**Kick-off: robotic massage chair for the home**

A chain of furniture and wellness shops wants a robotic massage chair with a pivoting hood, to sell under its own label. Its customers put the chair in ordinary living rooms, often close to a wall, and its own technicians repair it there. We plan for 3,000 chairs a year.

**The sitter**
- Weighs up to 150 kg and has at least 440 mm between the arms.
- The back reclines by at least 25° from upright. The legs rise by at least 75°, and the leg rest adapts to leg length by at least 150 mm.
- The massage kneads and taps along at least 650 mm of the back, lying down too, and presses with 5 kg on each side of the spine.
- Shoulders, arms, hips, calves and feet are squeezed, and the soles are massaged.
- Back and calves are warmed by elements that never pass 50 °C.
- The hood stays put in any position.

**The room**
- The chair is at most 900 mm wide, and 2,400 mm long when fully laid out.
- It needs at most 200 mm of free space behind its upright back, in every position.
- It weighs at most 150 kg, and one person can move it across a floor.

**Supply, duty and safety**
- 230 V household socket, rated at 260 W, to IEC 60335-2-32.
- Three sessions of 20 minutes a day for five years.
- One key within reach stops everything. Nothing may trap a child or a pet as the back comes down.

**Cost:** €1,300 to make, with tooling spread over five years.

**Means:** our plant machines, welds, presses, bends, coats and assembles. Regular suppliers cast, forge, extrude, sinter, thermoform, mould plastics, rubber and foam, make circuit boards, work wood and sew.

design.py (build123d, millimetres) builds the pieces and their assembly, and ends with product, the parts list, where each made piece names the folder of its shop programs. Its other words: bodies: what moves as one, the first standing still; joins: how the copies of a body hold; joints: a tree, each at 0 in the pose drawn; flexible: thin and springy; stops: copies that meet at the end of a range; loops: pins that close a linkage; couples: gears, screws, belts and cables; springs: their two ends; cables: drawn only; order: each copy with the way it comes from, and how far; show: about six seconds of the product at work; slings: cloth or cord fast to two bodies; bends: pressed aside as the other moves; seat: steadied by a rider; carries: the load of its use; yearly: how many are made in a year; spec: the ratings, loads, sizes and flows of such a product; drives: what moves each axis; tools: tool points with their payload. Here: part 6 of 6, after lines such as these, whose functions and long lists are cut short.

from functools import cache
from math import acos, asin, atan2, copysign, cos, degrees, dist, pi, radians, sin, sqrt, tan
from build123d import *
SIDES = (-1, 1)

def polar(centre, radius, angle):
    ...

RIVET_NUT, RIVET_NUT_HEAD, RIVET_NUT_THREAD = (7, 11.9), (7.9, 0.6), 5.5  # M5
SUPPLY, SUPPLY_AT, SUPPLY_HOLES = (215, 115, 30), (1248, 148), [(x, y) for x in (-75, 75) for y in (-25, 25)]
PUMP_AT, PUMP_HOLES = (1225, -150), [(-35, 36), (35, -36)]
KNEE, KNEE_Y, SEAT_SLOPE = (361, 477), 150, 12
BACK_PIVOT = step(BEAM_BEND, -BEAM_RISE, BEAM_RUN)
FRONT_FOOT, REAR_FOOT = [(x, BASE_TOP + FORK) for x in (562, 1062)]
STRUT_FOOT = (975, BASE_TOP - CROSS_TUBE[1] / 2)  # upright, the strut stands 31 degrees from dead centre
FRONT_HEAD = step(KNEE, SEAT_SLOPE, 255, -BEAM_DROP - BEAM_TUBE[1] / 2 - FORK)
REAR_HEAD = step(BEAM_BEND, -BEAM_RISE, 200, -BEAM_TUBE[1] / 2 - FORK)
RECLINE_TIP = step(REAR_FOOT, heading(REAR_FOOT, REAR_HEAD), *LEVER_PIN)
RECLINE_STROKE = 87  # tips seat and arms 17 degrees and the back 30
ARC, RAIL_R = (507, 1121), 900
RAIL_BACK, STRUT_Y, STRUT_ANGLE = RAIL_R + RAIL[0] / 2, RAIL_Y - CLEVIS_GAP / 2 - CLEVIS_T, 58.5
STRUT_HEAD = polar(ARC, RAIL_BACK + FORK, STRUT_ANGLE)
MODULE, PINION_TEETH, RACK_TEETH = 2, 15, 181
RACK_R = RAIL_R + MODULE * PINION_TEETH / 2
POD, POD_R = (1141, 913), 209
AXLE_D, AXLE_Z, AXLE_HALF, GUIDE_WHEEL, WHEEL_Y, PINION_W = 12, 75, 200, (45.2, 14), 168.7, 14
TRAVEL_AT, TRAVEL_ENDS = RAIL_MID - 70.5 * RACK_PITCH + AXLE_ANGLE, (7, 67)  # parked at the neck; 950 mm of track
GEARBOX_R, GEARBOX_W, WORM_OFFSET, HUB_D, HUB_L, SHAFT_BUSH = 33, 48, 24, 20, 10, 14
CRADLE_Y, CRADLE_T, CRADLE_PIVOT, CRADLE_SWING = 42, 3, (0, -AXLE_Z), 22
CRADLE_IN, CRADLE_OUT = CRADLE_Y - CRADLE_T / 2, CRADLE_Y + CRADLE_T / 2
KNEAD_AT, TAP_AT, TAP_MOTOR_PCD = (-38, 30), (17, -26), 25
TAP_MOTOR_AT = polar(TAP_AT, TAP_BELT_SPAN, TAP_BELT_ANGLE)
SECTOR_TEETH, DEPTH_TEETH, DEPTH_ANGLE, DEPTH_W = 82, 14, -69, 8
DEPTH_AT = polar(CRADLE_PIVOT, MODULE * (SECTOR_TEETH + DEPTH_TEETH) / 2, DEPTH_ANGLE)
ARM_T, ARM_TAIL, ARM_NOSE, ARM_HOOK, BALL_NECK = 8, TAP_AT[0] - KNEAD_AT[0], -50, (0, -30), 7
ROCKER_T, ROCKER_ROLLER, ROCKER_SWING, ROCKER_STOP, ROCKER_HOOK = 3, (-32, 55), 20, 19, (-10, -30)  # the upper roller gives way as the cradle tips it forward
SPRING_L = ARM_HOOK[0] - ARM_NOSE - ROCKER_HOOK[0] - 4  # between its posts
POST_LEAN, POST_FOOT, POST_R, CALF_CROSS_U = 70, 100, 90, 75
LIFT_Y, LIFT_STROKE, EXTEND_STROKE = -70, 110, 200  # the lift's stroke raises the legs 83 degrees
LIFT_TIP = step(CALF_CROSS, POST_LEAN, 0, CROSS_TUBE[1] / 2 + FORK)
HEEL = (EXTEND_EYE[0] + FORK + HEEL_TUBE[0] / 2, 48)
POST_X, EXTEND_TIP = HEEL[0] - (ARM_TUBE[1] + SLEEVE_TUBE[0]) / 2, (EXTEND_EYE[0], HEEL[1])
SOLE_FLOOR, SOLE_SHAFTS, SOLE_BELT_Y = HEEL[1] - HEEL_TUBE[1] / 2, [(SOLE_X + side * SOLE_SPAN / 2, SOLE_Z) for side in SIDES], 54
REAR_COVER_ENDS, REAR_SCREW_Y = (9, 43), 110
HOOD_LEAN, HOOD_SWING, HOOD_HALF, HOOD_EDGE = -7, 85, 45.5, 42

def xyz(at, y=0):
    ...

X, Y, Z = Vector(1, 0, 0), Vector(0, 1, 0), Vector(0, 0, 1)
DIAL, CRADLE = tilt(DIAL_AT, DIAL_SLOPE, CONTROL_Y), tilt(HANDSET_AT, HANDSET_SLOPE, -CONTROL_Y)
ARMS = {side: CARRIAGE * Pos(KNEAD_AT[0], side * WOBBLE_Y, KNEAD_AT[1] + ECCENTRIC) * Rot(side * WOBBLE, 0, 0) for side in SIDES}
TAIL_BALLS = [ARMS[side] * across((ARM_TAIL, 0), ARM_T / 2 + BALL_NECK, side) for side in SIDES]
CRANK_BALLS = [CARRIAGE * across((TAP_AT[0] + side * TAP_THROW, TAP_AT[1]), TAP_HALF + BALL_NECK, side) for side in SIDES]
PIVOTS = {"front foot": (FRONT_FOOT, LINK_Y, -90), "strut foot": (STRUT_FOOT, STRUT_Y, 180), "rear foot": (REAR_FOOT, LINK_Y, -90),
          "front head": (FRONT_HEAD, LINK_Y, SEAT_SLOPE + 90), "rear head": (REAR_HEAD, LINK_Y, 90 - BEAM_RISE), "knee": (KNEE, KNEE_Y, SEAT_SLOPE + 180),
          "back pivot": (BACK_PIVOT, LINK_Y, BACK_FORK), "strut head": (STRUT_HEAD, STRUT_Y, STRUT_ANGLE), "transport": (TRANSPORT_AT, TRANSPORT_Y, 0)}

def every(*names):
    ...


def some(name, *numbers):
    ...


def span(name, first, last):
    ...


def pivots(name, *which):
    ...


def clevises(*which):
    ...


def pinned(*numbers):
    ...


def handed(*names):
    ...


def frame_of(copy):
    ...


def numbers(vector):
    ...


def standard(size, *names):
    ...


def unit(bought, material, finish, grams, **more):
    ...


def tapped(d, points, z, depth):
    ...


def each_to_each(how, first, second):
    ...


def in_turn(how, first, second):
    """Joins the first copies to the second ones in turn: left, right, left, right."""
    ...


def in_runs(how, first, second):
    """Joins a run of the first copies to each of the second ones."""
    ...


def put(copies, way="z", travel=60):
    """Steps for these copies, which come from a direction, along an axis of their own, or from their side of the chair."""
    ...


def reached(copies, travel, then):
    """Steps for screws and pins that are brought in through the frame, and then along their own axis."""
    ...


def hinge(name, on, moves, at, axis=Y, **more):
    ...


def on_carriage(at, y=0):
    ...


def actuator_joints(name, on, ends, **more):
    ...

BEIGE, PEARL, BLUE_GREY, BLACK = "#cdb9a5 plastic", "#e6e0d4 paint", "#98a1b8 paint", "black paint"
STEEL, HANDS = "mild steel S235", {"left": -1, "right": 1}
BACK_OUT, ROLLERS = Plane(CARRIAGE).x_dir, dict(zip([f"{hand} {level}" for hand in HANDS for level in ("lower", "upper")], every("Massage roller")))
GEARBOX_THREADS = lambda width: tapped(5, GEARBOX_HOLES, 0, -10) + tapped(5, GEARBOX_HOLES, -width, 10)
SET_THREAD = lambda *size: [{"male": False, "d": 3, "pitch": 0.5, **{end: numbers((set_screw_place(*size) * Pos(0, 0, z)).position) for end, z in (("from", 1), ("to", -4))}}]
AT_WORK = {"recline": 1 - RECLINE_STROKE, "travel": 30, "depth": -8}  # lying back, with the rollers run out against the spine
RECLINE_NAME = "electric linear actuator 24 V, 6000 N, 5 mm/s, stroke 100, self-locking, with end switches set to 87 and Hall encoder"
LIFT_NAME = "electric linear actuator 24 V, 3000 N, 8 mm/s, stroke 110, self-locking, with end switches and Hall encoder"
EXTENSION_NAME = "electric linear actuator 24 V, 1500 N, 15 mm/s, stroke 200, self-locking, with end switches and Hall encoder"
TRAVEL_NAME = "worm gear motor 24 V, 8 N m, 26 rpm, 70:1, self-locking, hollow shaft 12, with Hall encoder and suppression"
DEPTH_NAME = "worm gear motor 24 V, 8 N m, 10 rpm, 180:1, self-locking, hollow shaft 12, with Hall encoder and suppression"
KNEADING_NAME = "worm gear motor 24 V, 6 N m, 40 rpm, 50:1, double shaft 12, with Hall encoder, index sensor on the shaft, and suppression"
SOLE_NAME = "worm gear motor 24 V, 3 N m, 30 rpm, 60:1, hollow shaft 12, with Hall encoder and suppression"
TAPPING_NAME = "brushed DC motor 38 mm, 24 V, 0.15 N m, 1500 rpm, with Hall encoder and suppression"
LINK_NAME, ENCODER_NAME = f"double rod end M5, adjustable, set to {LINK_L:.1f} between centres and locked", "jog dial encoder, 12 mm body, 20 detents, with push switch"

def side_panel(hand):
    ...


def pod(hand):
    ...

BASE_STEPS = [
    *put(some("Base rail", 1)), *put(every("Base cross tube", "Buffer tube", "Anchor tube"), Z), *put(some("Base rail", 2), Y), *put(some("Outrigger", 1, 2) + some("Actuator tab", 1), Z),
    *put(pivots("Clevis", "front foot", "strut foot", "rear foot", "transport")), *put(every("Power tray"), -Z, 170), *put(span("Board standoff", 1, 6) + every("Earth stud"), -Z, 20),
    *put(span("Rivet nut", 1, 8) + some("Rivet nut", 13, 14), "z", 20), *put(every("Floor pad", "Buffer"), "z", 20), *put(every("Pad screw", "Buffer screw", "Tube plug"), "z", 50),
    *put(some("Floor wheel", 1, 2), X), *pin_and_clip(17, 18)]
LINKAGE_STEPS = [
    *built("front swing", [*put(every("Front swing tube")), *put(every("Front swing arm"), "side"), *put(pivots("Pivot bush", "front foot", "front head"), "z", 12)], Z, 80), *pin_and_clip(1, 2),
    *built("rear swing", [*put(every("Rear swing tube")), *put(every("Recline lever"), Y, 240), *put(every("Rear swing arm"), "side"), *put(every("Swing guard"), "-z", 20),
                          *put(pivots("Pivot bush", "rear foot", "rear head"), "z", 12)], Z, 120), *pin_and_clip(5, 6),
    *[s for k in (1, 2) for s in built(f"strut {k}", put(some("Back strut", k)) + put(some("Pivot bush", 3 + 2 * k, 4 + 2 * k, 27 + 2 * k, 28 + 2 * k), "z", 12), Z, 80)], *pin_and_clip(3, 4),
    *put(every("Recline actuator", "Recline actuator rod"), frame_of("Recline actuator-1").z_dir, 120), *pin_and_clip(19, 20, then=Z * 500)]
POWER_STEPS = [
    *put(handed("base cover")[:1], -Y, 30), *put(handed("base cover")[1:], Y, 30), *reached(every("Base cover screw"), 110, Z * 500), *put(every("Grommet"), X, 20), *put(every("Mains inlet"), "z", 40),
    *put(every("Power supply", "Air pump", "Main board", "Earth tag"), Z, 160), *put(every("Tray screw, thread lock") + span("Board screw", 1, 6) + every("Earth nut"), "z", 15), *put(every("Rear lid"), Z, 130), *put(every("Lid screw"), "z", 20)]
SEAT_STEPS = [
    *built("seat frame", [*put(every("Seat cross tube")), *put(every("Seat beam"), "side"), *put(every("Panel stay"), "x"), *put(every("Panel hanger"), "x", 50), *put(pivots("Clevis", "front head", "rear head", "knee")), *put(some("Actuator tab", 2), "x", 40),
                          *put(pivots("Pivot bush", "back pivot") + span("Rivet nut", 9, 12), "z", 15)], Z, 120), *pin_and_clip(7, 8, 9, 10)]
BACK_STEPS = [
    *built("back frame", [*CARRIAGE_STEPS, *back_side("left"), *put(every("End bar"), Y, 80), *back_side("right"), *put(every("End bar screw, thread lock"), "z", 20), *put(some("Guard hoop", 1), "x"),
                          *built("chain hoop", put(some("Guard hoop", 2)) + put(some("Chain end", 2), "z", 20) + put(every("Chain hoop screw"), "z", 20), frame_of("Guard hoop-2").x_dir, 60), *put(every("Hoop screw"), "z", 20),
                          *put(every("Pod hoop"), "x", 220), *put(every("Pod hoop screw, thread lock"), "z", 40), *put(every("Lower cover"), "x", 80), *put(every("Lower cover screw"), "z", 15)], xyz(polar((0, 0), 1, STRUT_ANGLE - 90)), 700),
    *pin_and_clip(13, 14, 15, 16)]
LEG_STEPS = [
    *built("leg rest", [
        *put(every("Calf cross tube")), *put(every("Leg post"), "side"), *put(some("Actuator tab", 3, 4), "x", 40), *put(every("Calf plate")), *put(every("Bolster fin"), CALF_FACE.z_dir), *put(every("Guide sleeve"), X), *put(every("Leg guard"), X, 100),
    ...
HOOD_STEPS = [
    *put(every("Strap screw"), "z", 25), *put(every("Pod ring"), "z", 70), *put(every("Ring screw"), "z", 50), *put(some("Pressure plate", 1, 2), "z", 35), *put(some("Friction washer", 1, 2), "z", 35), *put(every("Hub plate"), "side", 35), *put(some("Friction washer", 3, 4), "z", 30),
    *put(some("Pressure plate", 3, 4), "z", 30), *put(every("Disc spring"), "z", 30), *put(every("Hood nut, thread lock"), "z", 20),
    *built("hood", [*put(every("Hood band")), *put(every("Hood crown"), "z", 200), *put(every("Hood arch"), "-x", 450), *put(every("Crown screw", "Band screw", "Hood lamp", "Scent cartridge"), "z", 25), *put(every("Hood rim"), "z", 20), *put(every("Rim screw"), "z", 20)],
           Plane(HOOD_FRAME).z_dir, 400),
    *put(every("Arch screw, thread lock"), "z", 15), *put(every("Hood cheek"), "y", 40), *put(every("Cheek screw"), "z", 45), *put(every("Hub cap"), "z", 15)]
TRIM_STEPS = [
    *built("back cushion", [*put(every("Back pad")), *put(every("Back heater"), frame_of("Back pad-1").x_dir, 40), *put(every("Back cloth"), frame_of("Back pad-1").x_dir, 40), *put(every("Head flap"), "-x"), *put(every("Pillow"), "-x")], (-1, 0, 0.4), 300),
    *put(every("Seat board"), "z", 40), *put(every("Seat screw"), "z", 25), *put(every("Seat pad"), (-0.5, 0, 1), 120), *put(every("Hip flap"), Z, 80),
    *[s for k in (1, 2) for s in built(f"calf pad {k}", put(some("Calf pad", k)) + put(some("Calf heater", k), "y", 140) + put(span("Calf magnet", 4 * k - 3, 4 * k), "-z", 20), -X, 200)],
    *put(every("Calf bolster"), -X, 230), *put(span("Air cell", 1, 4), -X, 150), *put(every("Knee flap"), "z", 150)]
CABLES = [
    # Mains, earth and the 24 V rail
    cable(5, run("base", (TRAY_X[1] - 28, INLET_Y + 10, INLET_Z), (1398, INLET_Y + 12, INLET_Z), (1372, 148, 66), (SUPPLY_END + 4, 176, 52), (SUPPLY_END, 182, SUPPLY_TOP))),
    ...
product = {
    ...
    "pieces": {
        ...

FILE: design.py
        **standard("ISO4026 M3x4", "Pulley set screw, thread lock"), **standard("ISO7380 M4x8", "Valve screw", "Arch screw, thread lock", "Cheek screw", "Bearing screw, thread lock", "Chain screw, thread lock"), **standard("ISO7380 M4x14", "Band screw"),
        **standard("ISO7380 M5x12", "Surround screw", "Gearbox screw, thread lock"), **standard("ISO7380 M5x16", "Deck screw"), **standard("ISO7380 M5x20", "Link screw, thread lock", "Pad screw", "Buffer screw"), **standard("ISO7380 M5x25", "Seat screw"), **standard("ISO7380 M6x12", "End bar screw, thread lock"),
        **standard("ISO7380 M8x20", "Strap screw"), **standard("ISO4032 M4", "Earth nut", "Leg valve nut"), **standard("ISO4035 M16x1.5", "Hood nut, thread lock"), **standard("STUD M4x10", "Earth stud", "Leg valve stud"), **standard("STANDOFF M3x10", "Board standoff"),
        **standard("DIN6799 8", "Pin clip"), **standard("DIN6799 10", "Axle clip"), **standard("ISO2338 5x12", "Rocker stop pin"),
        **standard("MAGNET 12x3", "Limit magnet", "Depth magnet", "Calf magnet"), **standard("BEARING 6805", "Arm bearing inner ring", "Arm bearing outer ring"),
        **dict.fromkeys(("Tap bearing inner ring", "Tap bearing outer ring"), unit("flanged ball bearing F6801-2Z, 12 x 21 x 5, flange 23 x 1.1", "steel", "steel", 3.5)),
        "Bearing circlip": unit("shaft circlip DIN 471 25 x 1.2, groove 23.9 x 1.3", "spring steel", "blackened spring steel", 1.8, flexible=True),
        "Bearing washer": unit("large or penny washer ISO7093 M4, 12 x 1, zinc steel", "steel", "zinc steel", 0.77),
        "Rocker bush": unit("flanged composite bush 10 x 12 x 9, flange 18", "mild steel strip with sintered bronze and PTFE lining", "tin-plated steel", 3.4),
        "Pivot pin": unit("clevis pin with head and clip groove, 10 x 33", "steel", "zinc steel", 23),
        "Roller pin": unit("clevis pin with head and clip groove, 10 x 33, unplated", "mild steel", "zinc steel", 23),
        "Cross pin": unit("slotted spring pin ISO 8752 3 x 20", "spring steel", "oiled spring steel", 0.66),
        "Rivet nut": unit("blind rivet nut M5 with a reduced head, for walls to 3", "zinc steel", "zinc steel", 1.6, threads=tapped(5, [(0, 0)], -RIVET_NUT[1], RIVET_NUT_THREAD)),
        "Knob ring": unit("compression ring for a knob's hub, 9.3 x 4", "spring steel", "blackened steel", 0.4),
        "Tube plug": unit("tube end plug or cap, plug for tube 40 x 30 x 1-2.5", "polyethylene", "black plastic", 7.1),
        "Buffer": unit("rubber buffer 30 x 30 with a steel washer moulded in, screw hole M5", "rubber", "black rubber", 21),
        "Rocker pin": unit("clevis pin with head and clip groove, 10 x 16, unplated", "mild steel", "zinc steel", 13),
        **dict.fromkeys(("Pivot bush", "Roller bush"), unit("flanged composite bush 10 x 12 x 7, flange 18", "mild steel strip with sintered bronze and PTFE lining", "tin-plated steel", 2.9)),
        "Shaft bush": unit("flanged plain bush 12 x 14 x 7, flange 20, plastic", "filled pa6 with solid lubricant", "dark grey plastic", 0.7),
        "Friction washer": unit("friction washer 20.2 x 56 x 2, resin-bonded fibre", "phenolic laminate", "brown plastic", 6),
        "Shim washer": unit("shim washer DIN 988, 12 x 18 x 1", "steel", "steel", 1.1),
        "Disc spring": unit("conical spring washer, 40 outside, 20.4 bore, 1 thick, 2.3 high when free", "spring steel 51CrV4", "blackened steel", 7.3),
        "Grommet": unit("rubber grommet 24 for a hole of 30, 2 mm sheet", "rubber", "black rubber", 3),
        "Calf grommet": unit("rubber grommet 4 for a hole of 10, 5 mm sheet", "rubber", "black rubber", 0.7),
        "Chassis grommet": unit("rubber grommet 8 for a hole of 14, 2.5 mm sheet", "rubber", "black rubber", 0.9),
        "Cord grip": unit("snap-in strain relief bush for a cord of 8, hole 14, 2 mm wall", "rubber", "black rubber", 0.9),
        "Chain end": unit("end bracket, with slots for cable ties, of an energy chain 7 x 7 inside, bend radius 18, 620 long", "PA6", "black plastic", 4),
        "Bracket grommet": unit("rubber grommet 16 for a hole of 22, 6 mm sheet", "rubber", "black rubber", 2.5),
        "Spring post": unit("grooved pin with a neck for a spring's loop, DIN 1469, 4 x 20", "steel", "steel", 1.7),
        "Encoder nut": unit("panel nut M7 x 0.75, 10 across flats", "steel", "zinc steel", 0.7, threads=[{"male": False, "d": 7, "pitch": 0.75, "from": [0, 0, 0], "to": [0, 0, 2]}]),
        "Earth tag": unit("ring terminal M4, for the earth wire", "brass", "brass", 0.35),
        "Mains inlet": unit("mains entry module IEC 60320 C14, 250 V 10 A, with rocker switch and T4A fuse, snaps into 2 mm sheet", "PA6", "black plastic", 25),
        "Power supply": unit("enclosed power supply 24 V 350 W, 14.6 A, 215 x 115 x 30", "aluminium", "aluminium", 760, threads=tapped(4, SUPPLY_HOLES, 0, 6)),
        "Air pump": unit("diaphragm air pump 24 V, 20 W, 25 l/min, 0.4 bar", "steel and plastic", "grey plastic", 650, threads=tapped(4, PUMP_HOLES, 0, 7)),
        "Valve bank": unit("solenoid air valve bank 24 V, 4 x 2 W, 3/2 way, venting when off", "steel and plastic", "grey plastic", 190),
        "Recline actuator": unit(RECLINE_NAME, "aluminium and steel", BLACK, 1350), "Recline actuator rod": unit(RECLINE_NAME, "stainless steel", "chrome", 480),
        "Lift actuator": unit(LIFT_NAME, "aluminium and steel", BLACK, 1050), "Lift actuator rod": unit(LIFT_NAME, "stainless steel", "chrome", 330),

        "Extension actuator": unit(EXTENSION_NAME, "aluminium and steel", BLACK, 820), "Extension actuator rod": unit(EXTENSION_NAME, "stainless steel", "chrome", 340),
        **{f"{name} motor": unit(bought, "aluminium and steel", "grey paint", 950, threads=GEARBOX_THREADS(GEARBOX_W)) for name, bought in (("Travel", TRAVEL_NAME), ("Depth", DEPTH_NAME), ("Sole", SOLE_NAME))},
        **{f"{name} motor hub": unit(bought, "steel", "steel", 110) for name, bought in (("Travel", TRAVEL_NAME), ("Depth", DEPTH_NAME), ("Sole", SOLE_NAME))},
        "Kneading motor": unit(KNEADING_NAME, "aluminium and steel", "grey paint", 1150, threads=GEARBOX_THREADS(2 * CRADLE_IN)), "Kneading motor shaft": unit(KNEADING_NAME, "steel", "steel", 220),
        "Tapping motor": unit(TAPPING_NAME, "steel", "zinc steel", 230, threads=tapped(3, [(0, side * TAP_MOTOR_PCD / 2) for side in SIDES], 0, -5)), "Tapping motor rotor": unit(TAPPING_NAME, "steel", "steel", 110),
        "Motor pulley": unit("flanged GT2 motor pulley with tapped hub, 20 teeth, bore 5, for a 6 mm belt", "aluminium", "aluminium", 5, threads=SET_THREAD(5, 6)),
        "Tapping pulley": unit("timing pulley GT2, 60 teeth, 6 mm belt, bore 12", "aluminium", "aluminium", 30, threads=SET_THREAD(AXLE_D, 6)),
        "Sole pulley": unit("timing pulley HTD 5M, 20 teeth, 9 mm belt, bore 12, hub drilled for a cross pin", "aluminium", "aluminium", 26),
        "Tapping belt": unit("timing belt GT2, 2 mm pitch, 6 wide, endless, 158 long", "rubber", "black rubber", 1.2, flexible=True),
        "Sole belt": unit("timing belt HTD 5M, 5 mm pitch, 9 wide, endless, 250 long", "rubber", "black rubber", 8, flexible=True),
        "Tapping link": unit(LINK_NAME, "steel", "zinc steel", 18), "Link ball": unit(LINK_NAME, "steel", "steel", 4),
        "Limit switch": unit("reed switch, 28 x 12 x 6, self-adhesive", "plastic", "black plastic", 4),
        "Safety edge": unit("pressure-sensitive safety edge 13 x 9, 380 long, with a steel-cored clip foot for a 3 mm edge and an 8k2 end resistor", "rubber", "black rubber", 36),
        "Dial encoder": unit(ENCODER_NAME, "zinc", "zinc", 3, threads=[{"male": True, "d": 7, "pitch": 0.75, "from": [0, 0, 0], "to": [0, 0, 5]}]), "Dial encoder shaft": unit(ENCODER_NAME, "aluminium", "aluminium", 2),
        "Control key": unit("snap-in push button 12 mm, low profile, 24 V 0.1 A", "plastic", "#e4e2de plastic", 2),
        "Stop button": unit("snap-in latching stop button 12 mm, normally closed, 24 V 1 A", "plastic", "#b8352b plastic", 3),
        "USB socket": unit("snap-in USB A charging socket, 24 V to 5 V 2 A", "plastic", "black plastic", 6),
        "Display": unit("LCD module 3.9 inch, serial, with key inputs, 5 V 0.6 W", "glass", "#20262c plastic", 55),
        "Loudspeaker": unit("loudspeaker 50 x 15, 8 ohm, 3 W", "steel", "black plastic", 45),
        "Hood lamp": unit("blue LED light bar 24 V 3 W, 160 long, self-adhesive", "PC", "#5d8cff plastic", 10),
        "Scent cartridge": unit("aroma oil cartridge in its self-adhesive holder", "ABS", "white plastic", 14),
        "Back heater": unit("carbon-fibre heating pad 24 V 12 W, with 50 C thermostat and thermal fuse", "fabric", "black fabric", 20),
        "Calf heater": unit("carbon-fibre heating pad 24 V 5 W, with 50 C thermostat and thermal fuse", "fabric", "black fabric", 6),
    },
    "bodies": {
        "base": every("Base rail"),
        "front swing": every("Front swing arm") + every("Front swing tube") + pivots("Pivot bush", "front foot", "front head"),
        "rear swing": every("Rear swing arm", "Recline lever", "Swing guard") + every("Rear swing tube") + pivots("Pivot bush", "rear foot", "rear head"),
        "left strut": some("Back strut", 1) + some("Pivot bush", 5, 6, 29, 30),
        "right strut": some("Back strut", 2) + some("Pivot bush", 7, 8, 31, 32),
        "recline actuator": every("Recline actuator") + pinned(19),
        "recline rod": every("Recline actuator rod") + pinned(20),
        "seat": every("Seat beam", "Seat cross tube", "Panel stay", "Panel hanger", "Hanger screw", "Seat board", "Seat screw", "Seat pad", "Shell screw", "Leaf screw", "Dial plate", "Dial encoder", "Encoder nut", "Knee flap", "USB socket", "Control key",
                      "Stop button", "Handset cradle", "Handset case", "Handset back", "Handset screw", "Cord grip", "Display") + handed("side carrier", "side shell", "leaf insert", "bright trim", "arm border")
                + clevises("front head", "rear head", "knee") + pivots("Pivot bush", "back pivot") + some("Actuator tab", 2) + every("Arm air cell", "Arm flap", "Hip air cell") + span("Rivet nut", 9, 12),
        "dial": every("Dial encoder shaft", "Dial knob", "Knob ring"),
        "back": every("Track rail", "Rack", "Rack screw", "Guard hoop", "Hoop lug", "Hoop screw", "Valve screw", "Pad bearer", "Bearer post", "End bar", "End bar screw, thread lock", "Pod bracket", "Bracket grommet", "Pod post", "Surround standoff", "Surround screw", "Limit magnet", "Rear cover",
                      "Rear cover screw", "Safety edge", "Lower cover", "Lower cover screw", "Pod hoop", "Pod hoop screw, thread lock", "Back pad", "Back cloth", "Hip flap", "Back heater", "Head flap", "Pillow", "Pod housing", "Pod ring", "Pod strap", "Hood stub", "Hood stop pin", "Stop web", "Strap screw", "Housing screw", "Ring screw", "Speaker cowl",
                      "Loudspeaker", "Cowl screw", "Shoulder air cell", "Friction washer", "Pressure plate", "Disc spring", "Hood nut, thread lock") + handed("back surround") + clevises("back pivot", "strut head")
                + some("Outrigger", 3, 4) + some("Valve bank", 1, 2) + some("Chain end", 2) + every("Chain hoop screw"),
        "hood": every("Hub plate", "Hood arch", "Arch screw, thread lock", "Hood band", "Band screw", "Hood crown", "Crown screw", "Hood rim", "Rim screw", "Hood cheek", "Cheek screw", "Hub cap", "Hood lamp", "Scent cartridge"),
        "carriage": every("Carriage chassis", "Junction board", "Limit switch", "Cradle axle", "Inner spacer", "Shim washer", "Guide wheel", "Travel motor", "Depth motor") + span("Board standoff", 7, 10)
                    + every("Chassis grommet") + some("Chain end", 1) + every("Chain screw, thread lock") + span("Board screw", 7, 10) + some("Axle clip", 1, 2) + some("Shaft bush", 1, 2) + span("Gearbox screw, thread lock", 1, 6),
        "travel drive": every("Travel axle", "Travel pinion", "Travel motor hub") + span("Cross pin", 1, 3),
        "depth drive": every("Depth shaft", "Depth pinion", "Depth motor hub") + span("Cross pin", 4, 6),
        "cradle": every("Cradle plate", "Depth magnet", "Kneading motor", "Tapping motor", "Tapping motor screw, thread lock", "Tap bearing outer ring", "Tapping belt") + some("Shaft bush", 3, 4) + span("Gearbox screw, thread lock", 10, 15),
        "kneading shaft": every("Kneading motor shaft", "Kneading eccentric", "Arm bearing inner ring", "Bearing circlip") + some("Cross pin", 7, 8),
        "tapping shaft": every("Tapping shaft", "Tap bearing inner ring", "Tapping pulley") + some("Pulley set screw, thread lock", 2) + some("Link ball", 3, 4) + some("Link screw, thread lock", 3, 4),
        "tapping rotor": every("Tapping motor rotor", "Motor pulley") + some("Pulley set screw, thread lock", 1),
        **{f"{hand} arm": [f"{name}-{k}" for name in ("Kneading arm", "Arm bearing outer ring", "Rocker stop pin", "Spring post", "Rocker bush", "Link ball", "Link screw, thread lock", "Rocker spring")]
                          + span("Bearing washer", 3 * k - 2, 3 * k) + span("Bearing screw, thread lock", 3 * k - 2, 3 * k) for k, hand in enumerate(HANDS, 1)},
        **{f"{hand} rocker": some("Roller rocker", k) + some("Rocker pin", k) + some("Spring post", k + 2) + some("Roller pin", 2 * k - 1, 2 * k) + some("Pin clip", 23 + 2 * k, 24 + 2 * k, 28 + k) for k, hand in enumerate(HANDS, 1)},
        **{f"{name} roller": [copy] + some("Roller bush", 2 * k - 1, 2 * k) for k, (name, copy) in enumerate(ROLLERS.items(), 1)},
        **{f"{hand} link": some("Tapping link", k) for k, hand in enumerate(HANDS, 1)},
        "lift actuator": every("Lift actuator") + pinned(21),
        "lift rod": every("Lift actuator rod") + pinned(22),
        "calf": every("Leg post", "Calf cross tube", "Calf plate", "Calf grommet", "Bolster fin", "Calf bolster", "Calf pad", "Calf heater", "Calf magnet", "Guide sleeve", "Guide bush", "Leg guard", "Leg valve stud", "Leg valve nut")
                + pivots("Pivot bush", "knee") + some("Actuator tab", 3, 4) + some("Valve bank", 3) + span("Air cell", 1, 4),
        "extension actuator": every("Extension actuator") + pinned(23),
        "extension rod": every("Extension actuator rod") + pinned(24),
        "foot": every("Foot guide", "Foot bearer", "Sole liner", "Liner bar", "Foot cheek", "Heel tube", "Heel guard", "Heel axle", "Sole tray", "Sole motor bracket", "Sole motor", "Sole belt", "Deck post", "Foot deck", "Deck screw", "Heel ball", "Foot box")
                + some("Actuator tab", 5) + some("Floor wheel", 3, 4) + some("Pin clip", 31, 32) + span("Shaft bush", 5, 8) + span("Gearbox screw, thread lock", 7, 9) + span("Air cell", 5, 8),
        "front sole shaft": some("Sole shaft", 1) + some("Sole roller", 1, 2) + some("Sole pulley", 1) + some("Axle clip", 3, 4) + every("Sole motor hub") + span("Cross pin", 9, 12),
        "rear sole shaft": some("Sole shaft", 2) + some("Sole roller", 3, 4) + some("Sole pulley", 2) + span("Cross pin", 13, 15) + some("Axle clip", 5, 6),
    },
    "joins": [
        # Base and linkage
        *each_to_each("weld", every("Base cross tube", "Buffer tube", "Anchor tube"), every("Base rail")), *in_turn("press", every("Tube plug"), every("Base rail")), *in_turn("crimp", span("Rivet nut", 1, 8), every("Base rail")),
        *in_turn("weld", some("Outrigger", 1, 2) + pivots("Clevis", "front foot", "rear foot"), every("Base rail")),
        *in_turn("weld", pivots("Clevis", "strut foot", "back pivot")[:2], some("Outrigger", 1, 2)), *in_turn("weld", pivots("Clevis", "transport") + every("Power tray"), some("Base cross tube", 2)),
        ["Power tray-1", "Base cross tube-1", "weld"], *in_turn("crimp", some("Rivet nut", 13, 14), every("Buffer tube")), ["Actuator tab-1", "Anchor tube-1", "weld"],
        *in_turn("press", span("Board standoff", 1, 6) + every("Earth stud"), every("Power tray")), *in_turn("snap", every("Mains inlet", "Grommet"), every("Power tray")),
        *in_turn("weld", every("Front swing arm"), every("Front swing tube")), *in_turn("weld", every("Rear swing arm", "Recline lever"), every("Rear swing tube")), *in_turn("weld", every("Swing guard"), every("Rear swing arm")),
        *[join for pivot, eyes in zip(PIVOTS, ("Front swing arm", "Back strut", "Rear swing arm", "Front swing arm", "Rear swing arm", "Leg post", "Seat beam", "Back strut")) for join in in_runs("press", pivots("Pivot bush", pivot), every(eyes))],
        # Seat and side panels
        *each_to_each("weld", every("Seat cross tube"), every("Seat beam")), *in_turn("weld", every("Panel stay") + span("Panel hanger", 1, 6) + pivots("Clevis", "front head", "rear head"), every("Seat beam")),
        *in_turn("weld", some("Panel hanger", 7, 8), every("Panel stay")), *in_runs("crimp", span("Rivet nut", 9, 12), every("Seat cross tube")),
        *in_turn("weld", pivots("Clevis", "knee"), some("Seat cross tube", 1)), ["Actuator tab-2", "Seat cross tube-2", "weld"], ["Seat pad-1", "Seat board-1", "glue"],
        *each_to_each("glue", every("Knee flap"), every("Seat pad", "Calf pad")), *each_to_each("glue", every("Hip flap"), every("Seat pad", "Back pad")),
        *in_turn("glue", handed("arm border") + every("Arm air cell", "Arm flap", "Hip air cell"), handed("side carrier")), *in_turn("glue", handed("bright trim"), handed("side shell")),
        *in_turn("glue", every("Handset cradle", "Dial plate"), handed("arm border")),
        ["Handset back-1", "Handset cradle-1", "rests"], ["Cord grip-1", "Handset back-1", "snap"], ["Display-1", "Handset case-1", "glue"], ["Dial knob-1", "Dial encoder shaft-1", "press"], ["Knob ring-1", "Dial knob-1", "press"],
        *in_turn("snap", span("Control key", 1, 4) + every("USB socket"), every("Dial plate")), *in_turn("snap", span("Control key", 5, 10) + every("Stop button"), every("Handset case")),
        # Back, pods and hood
        *in_turn("weld", every("Hoop lug", "Bearer post", "Pod bracket") + some("Outrigger", 3, 4) + some("Surround standoff", 1, 2) + pivots("Clevis", "strut head"), every("Track rail")),
        *in_turn("weld", every("Bearer post"), every("Pad bearer")), *in_turn("weld", every("Pod post") + some("Surround standoff", 3, 4), every("Pod bracket")), *in_turn("weld", pivots("Clevis", "back pivot"), some("Outrigger", 3, 4)),
        ["Safety edge-1", "Rear cover-1", "clamp"], *in_turn("snap", every("Bracket grommet"), every("Pod bracket")), *in_turn("glue", every("Limit magnet"), some("Track rail", 2)), *in_turn("glue", every("Pad bearer", "Back pad"), every("Back cloth")), *in_turn("glue", every("Back heater", "Head flap"), every("Back pad")), ["Pillow-1", "Head flap-1", "glue"],
        *in_turn("weld", every("Hood stub", "Hood stop pin"), every("Pod strap")), *in_turn("weld", every("Hood stub", "Hood stop pin"), every("Stop web")), *in_turn("glue", every("Loudspeaker"), every("Speaker cowl")), *in_turn("glue", every("Shoulder air cell"), every("Pod housing")),
        *in_turn("snap", every("Hub cap"), every("Hood cheek")), *in_turn("glue", every("Hood lamp", "Scent cartridge"), every("Hood arch")),
        # Carriage
        *in_turn("press", span("Board standoff", 7, 10) + some("Shaft bush", 1, 2), every("Carriage chassis")), *in_turn("glue", every("Limit switch"), every("Carriage chassis")), ["Depth magnet-1", "Cradle plate-2", "glue"], ["Chassis grommet-1", "Carriage chassis-1", "snap"],
        *in_turn("press", span("Cross pin", 1, 3), every("Travel axle")), *in_turn("press", span("Cross pin", 4, 6), every("Depth shaft")), *in_turn("press", some("Cross pin", 7, 8), every("Kneading motor shaft")),
        *in_turn("press", some("Shaft bush", 3, 4) + every("Tap bearing outer ring"), every("Cradle plate")), *in_turn("press", every("Tap bearing inner ring"), every("Tapping shaft")),
        *in_turn("press", every("Arm bearing inner ring"), every("Kneading eccentric")), *in_turn("press", every("Rocker bush", "Rocker stop pin") + some("Spring post", 1, 2), every("Kneading arm")),
        *in_turn("press", some("Spring post", 3, 4), every("Roller rocker")), *in_runs("weld", every("Roller pin"), every("Roller rocker")), *in_turn("weld", every("Rocker pin"), every("Roller rocker")), *in_runs("press", every("Roller bush"), every("Massage roller")),
        # Leg rest
        *each_to_each("weld", every("Calf cross tube", "Calf plate"), every("Leg post")), *in_turn("weld", some("Actuator tab", 3, 4), every("Calf cross tube")), *in_turn("weld", every("Bolster fin"), every("Calf plate")),
        *in_turn("weld", every("Guide sleeve"), every("Leg post")), *in_turn("weld", every("Guide sleeve"), every("Leg guard")), *in_turn("press", every("Guide bush"), every("Guide sleeve")), *in_turn("press", every("Leg valve stud"), every("Leg guard")),
        *in_turn("snap", every("Calf grommet"), every("Calf plate")), *in_turn("glue", every("Calf bolster", "Calf pad"), every("Calf plate")), *in_turn("glue", every("Calf heater"), every("Calf pad")), *in_runs("glue", every("Calf magnet"), every("Calf pad")), *in_turn("glue", span("Air cell", 1, 4), some("Calf bolster", 2, 2, 1, 3)),
        *in_turn("weld", every("Foot guide", "Foot bearer", "Heel axle", "Heel guard", "Sole tray") + some("Actuator tab", 5), every("Heel tube")), *in_turn("weld", every("Sole motor bracket", "Foot bearer"), every("Sole tray")),
        *in_turn("weld", every("Deck post"), every("Foot bearer")),
        *in_turn("press", span("Shaft bush", 5, 8), every("Sole tray")), *in_runs("press", span("Cross pin", 9, 15), every("Sole shaft")),
        *in_turn("glue", every("Heel ball", "Foot box"), every("Foot deck")), *in_turn("weld", every("Foot cheek"), every("Foot deck")), *in_turn("glue", span("Air cell", 5, 8), every("Foot cheek")),
    ],
    "joints": [
        *actuator_joints("recline", "base", [-RECLINE_STROKE, 0]),
        hinge("rear swing", "base", "rear swing", xyz(REAR_FOOT)),
        hinge("front swing", "base", "front swing", xyz(FRONT_FOOT)),
        hinge("seat tilt", "front swing", "seat", xyz(FRONT_HEAD)),
        hinge("back tilt", "seat", "back", xyz(BACK_PIVOT)),
        *[hinge(f"{hand} strut", "base", f"{hand} strut", xyz(STRUT_FOOT, side * STRUT_Y)) for hand, side in HANDS.items()],
        hinge("hood", "back", "hood", xyz(POD), range=[0, HOOD_SWING], holds_by=["Friction washer-3", "Hub plate-1"]),
        hinge("dial", "seat", "dial", frame_of("Dial encoder-1").origin, Plane(DIAL).z_dir),
        hinge("travel", "back", "carriage", xyz(ARC), range=[round(end - TRAVEL_AT, 2) for end in TRAVEL_ENDS]),  # reclined, the controller turns the carriage round at 60 degrees, short of the seat
        hinge("travel drive", "carriage", "travel drive", on_carriage((0, AXLE_Z))),
        hinge("depth", "carriage", "cradle", on_carriage(CRADLE_PIVOT), range=[-CRADLE_SWING, 0]),
        hinge("depth drive", "carriage", "depth drive", on_carriage(DEPTH_AT)),
        hinge("kneading", "cradle", "kneading shaft", on_carriage(KNEAD_AT), after=AT_WORK),
        hinge("tapping", "cradle", "tapping shaft", on_carriage(TAP_AT), after=AT_WORK),
        hinge("tapping rotor", "cradle", "tapping rotor", on_carriage(TAP_MOTOR_AT)),
        *[hinge(f"{hand} arm", "kneading shaft", f"{hand} arm", ARMS[side].position, Plane(ARMS[side]).y_dir) for hand, side in HANDS.items()],
        *[hinge(f"{hand} rocker", f"{hand} arm", f"{hand} rocker", (ARMS[side] * Pos(ARM_NOSE, 0, 0)).position, Plane(ARMS[side]).y_dir, range=[0, ROCKER_SWING]) for hand, side in HANDS.items()],
        *[{"name": f"{hand} link", "type": "ball", "on": f"{hand} arm", "moves": f"{hand} link", "at": numbers(ball.position), "axis": [0, 1, 0]} for hand, ball in zip(HANDS, TAIL_BALLS)],
        *[hinge(f"{name} roller", f"{name.split()[0]} rocker", f"{name} roller", frame_of(copy).origin, frame_of(copy).z_dir) for name, copy in ROLLERS.items()],
        *actuator_joints("lift", "seat", [0, LIFT_STROKE]),
        hinge("knee", "seat", "calf", xyz(KNEE)),
        *actuator_joints("extension", "calf", [0, EXTEND_STROKE], after={"lift": LIFT_STROKE}),  # the controller runs it out only as far as the lifted legs clear the floor
        {"name": "foot slide", "type": "slide", "on": "calf", "moves": "foot", "at": xyz((HEEL[0], POST_FOOT), KNEE_Y), "axis": [0, 0, -1]},
        hinge("sole rollers", "foot", "front sole shaft", xyz(SOLE_SHAFTS[0])),
        hinge("rear sole rollers", "foot", "rear sole shaft", xyz(SOLE_SHAFTS[1])),
    ],
    "loops": [
        {"between": ["recline rod", "rear swing"], "at": xyz(RECLINE_TIP), "axis": [0, 1, 0]},
        {"between": ["rear swing", "seat"], "at": xyz(REAR_HEAD), "axis": [0, 1, 0]},
        *[{"between": [f"{hand} strut", "back"], "at": xyz(STRUT_HEAD, side * STRUT_Y), "axis": [0, 1, 0]} for hand, side in HANDS.items()],
        {"between": ["lift rod", "calf"], "at": xyz(LIFT_TIP, LIFT_Y), "axis": [0, 1, 0]},
        {"between": ["extension rod", "foot"], "at": xyz(EXTEND_TIP), "axis": [0, 1, 0]},
        *[{"between": [f"{hand} link", "tapping shaft"], "type": "ball", "at": numbers(ball.position), "axis": [0, 1, 0]} for hand, ball in zip(HANDS, CRANK_BALLS)],
    ],
    "couples": [
        {"follows": "travel drive", "drive": "travel", "ratio": -2 * RACK_R / MODULE / PINION_TEETH, "between": ["Travel pinion-1", "Rack-1"]},
        {"follows": "depth drive", "drive": "depth", "ratio": -SECTOR_TEETH / DEPTH_TEETH, "between": ["Depth pinion-1", "Cradle plate-1"]},
        {"follows": "tapping rotor", "drive": "tapping", "between": ["Motor pulley-1", "Tapping pulley-1"], "belt": "Tapping belt-1"},
        {"follows": "rear sole rollers", "drive": "sole rollers", "between": ["Sole pulley-2", "Sole pulley-1"], "belt": "Sole belt-1"},
    ],
    "stops": [{"joint": "hood", "at": at, "between": ["Hub plate-1", "Hood stop pin-1"]} for at in (0, HOOD_SWING)]
             + [{"joint": f"{hand} rocker", "at": at, "between": [f"Roller rocker-{k}", f"Rocker stop pin-{k}"]} for k, hand in enumerate(HANDS, 1) for at in (0, ROCKER_SWING)]
             + [{"joint": "depth", "at": at, "between": ["Cradle plate-1", "Carriage chassis-1"]} for at in (-CRADLE_SWING, 0)] + [{"joint": "lift", "at": 0, "between": ["Heel guard-1", "Buffer-1"]}],
    "slings": [["Knee flap-1", "seat", "calf"], ["Hip flap-1", "seat", "back"]],
    "bends": [["Back cloth-1", copy] for copy in every("Massage roller", "Roller pin", "Roller rocker")],
    "springs": [{"copy": f"Rocker spring-{k}", "from": [f"{hand} arm", numbers(frame.origin)], "to": [f"{hand} rocker", numbers(frame.origin + frame.z_dir * SPRING_L)]}
                for k, hand in enumerate(HANDS, 1) for frame in [frame_of(f"Rocker spring-{k}")]],
    "drives": [
        {"joint": "recline", "by": every("Recline actuator", "Recline actuator rod"), "rated": 6000, "peak": 6000, "speed": 5, "brake": True},
        {"joint": "lift", "by": every("Lift actuator", "Lift actuator rod"), "rated": 3000, "peak": 3000, "speed": 8, "brake": True},
        {"joint": "extension", "by": every("Extension actuator", "Extension actuator rod"), "rated": 1500, "peak": 1500, "speed": 15, "brake": True},
        {"joint": "travel", "by": every("Travel motor", "Travel motor hub"), "rated": 435, "peak": 590, "speed": 2.6, "brake": True},
        {"joint": "depth", "by": every("Depth motor", "Depth motor hub"), "rated": 42, "peak": 58, "speed": 10, "brake": True},
        {"joint": "kneading", "by": every("Kneading motor", "Kneading motor shaft"), "rated": 6, "peak": 8, "speed": 240},
        {"joint": "tapping", "by": every("Tapping motor", "Tapping motor rotor"), "rated": 0.42, "peak": 1, "speed": 3000},
        {"joint": "sole rollers", "by": every("Sole motor", "Sole motor hub"), "rated": 3, "peak": 6, "speed": 180},
    ],
    # Mains 230 V, 1.2 A: inlet with switch and T4A fuse, to the supply; earth to its stud on the tray and on to the supply.
    # +24V, 14.6 A from the supply, fused at 15 A on the main board, where it feeds 5 V 3 A (TPS5430) and 3.3 V 0.8 A for controller, display, sound and Hall encoders.
    # Each lead has a fuse of its own there: recline, lift and carriage 6.3 A; pump, back heaters and valves 2 A; calf heaters and USB 1 A; lamp, stop button and handset 0.5 A.
    # VM, 24 V, which the controller keeps under 10 A, behind the 16 A relay K1: the handset's stop button lies in its coil circuit (cable STOP), and cuts all motors, pump, valves and heaters.
    # Recline and lift actuators: two change-over relays of 8 A each on the main board; they draw 5 A at most, and the controller drops them when the encoder stands still; cables with two cores of 1.0 and three for the encoder.
    # Extension and sole motors: one DRV8871 each on the main board, limited to 3.2 A; cables with two cores of 0.33 (AWG 22, the most that their JST XH contacts take) and three for the encoder.
    # The safety edge under the rear cover (cable PINCH) goes to an analogue input: pressed or broken, it makes the controller raise the back again.
    # Travel, depth, kneading and tapping motors: one DRV8871 each on the junction board, which makes its own 5 V, and hangs on cable CARRIAGE (VM and ground 1.0, RS-485 pair 0.34).
    # Its four cores are chain-rated, extra fine stranded in TPE, and run unbroken from plug to plug. Its sheath ends at the energy chain's fixed end: only the single cores, 2 and 1.7 across, flex in the chain.
    # After each start the junction board draws the rollers back to the depth reed switch, runs the carriage up to the travel reed switch, and turns the kneading shaft to its index.
    # Pump 0.8 A, back heaters 1 A, calf heaters 0.4 A and hood lamp 0.13 A: a MOSFET each. Twelve valves of 0.08 A: a BSS138 each, cables VALVES 1 to 3. Speakers: PAM8403. Dial and keys: inputs with pull-ups.
    # The hoses that share a port branch at tees, and the looms are tied to the frames at both ends of each bight; neither is drawn
    # The mains terminals of inlet and supply have insulating covers
    "cables": CABLES,
    "tools": [{"on": roller, "at": numbers(frame_of(roller).origin), "payload_kg": 5} for roller in some("Massage roller", 2, 4)],
    "carries": [{"on": every("Seat board"), "newtons": 1470}],
    "order": [*BASE_STEPS, *LINKAGE_STEPS, *POWER_STEPS, *SEAT_STEPS, *LEG_STEPS, *BACK_STEPS,
              *put(handed("back surround")[:1], -Y, 280), *put(handed("back surround")[1:], Y, 280), *put(every("Surround screw"), "z", 20), *put(every("Rear cover"), "x", 80), *put(every("Rear cover screw"), "z", 60), *put(every("Safety edge"), xyz(polar((0, 0), 1, REAR_COVER_ENDS[1] + 90)), 20),
              *side_panel("left"), *side_panel("right"), *reached(some("Hanger screw", 1, 2, 3, 4, 7, 8), 120, Z * 900), *reached(some("Hanger screw", 5, 6), 200, Z * 900), *TRIM_STEPS, *pod("left"), *pod("right"), *HOOD_STEPS],
    "show": [
        {"move": {"recline": AT_WORK["recline"], "lift": LIFT_STROKE}, "seconds": 1.8},
        {"move": {"extension": EXTEND_STROKE, "hood": 60, "travel": 20, "sole rollers": 360}, "seconds": 1.2},
        {"move": {**AT_WORK, "travel": 50, "kneading": 720, "tapping": 1440, "sole rollers": 1080}, "seconds": 2, "steady": True},
        {"move": {**AT_WORK, "travel": 0, "depth": 0, "extension": 0, "hood": 0, "kneading": 1080, "tapping": 2160}, "seconds": 1.2},
        {"move": {"recline": 0, "lift": 0}, "seconds": 1.5},
    ],
    "spec": {"grams": 120000, "size": [1500, 810, 1415], "volts": 230, "watts": 260, "hot": {copy: 50 for copy in every("Back heater", "Calf heater")}},
}
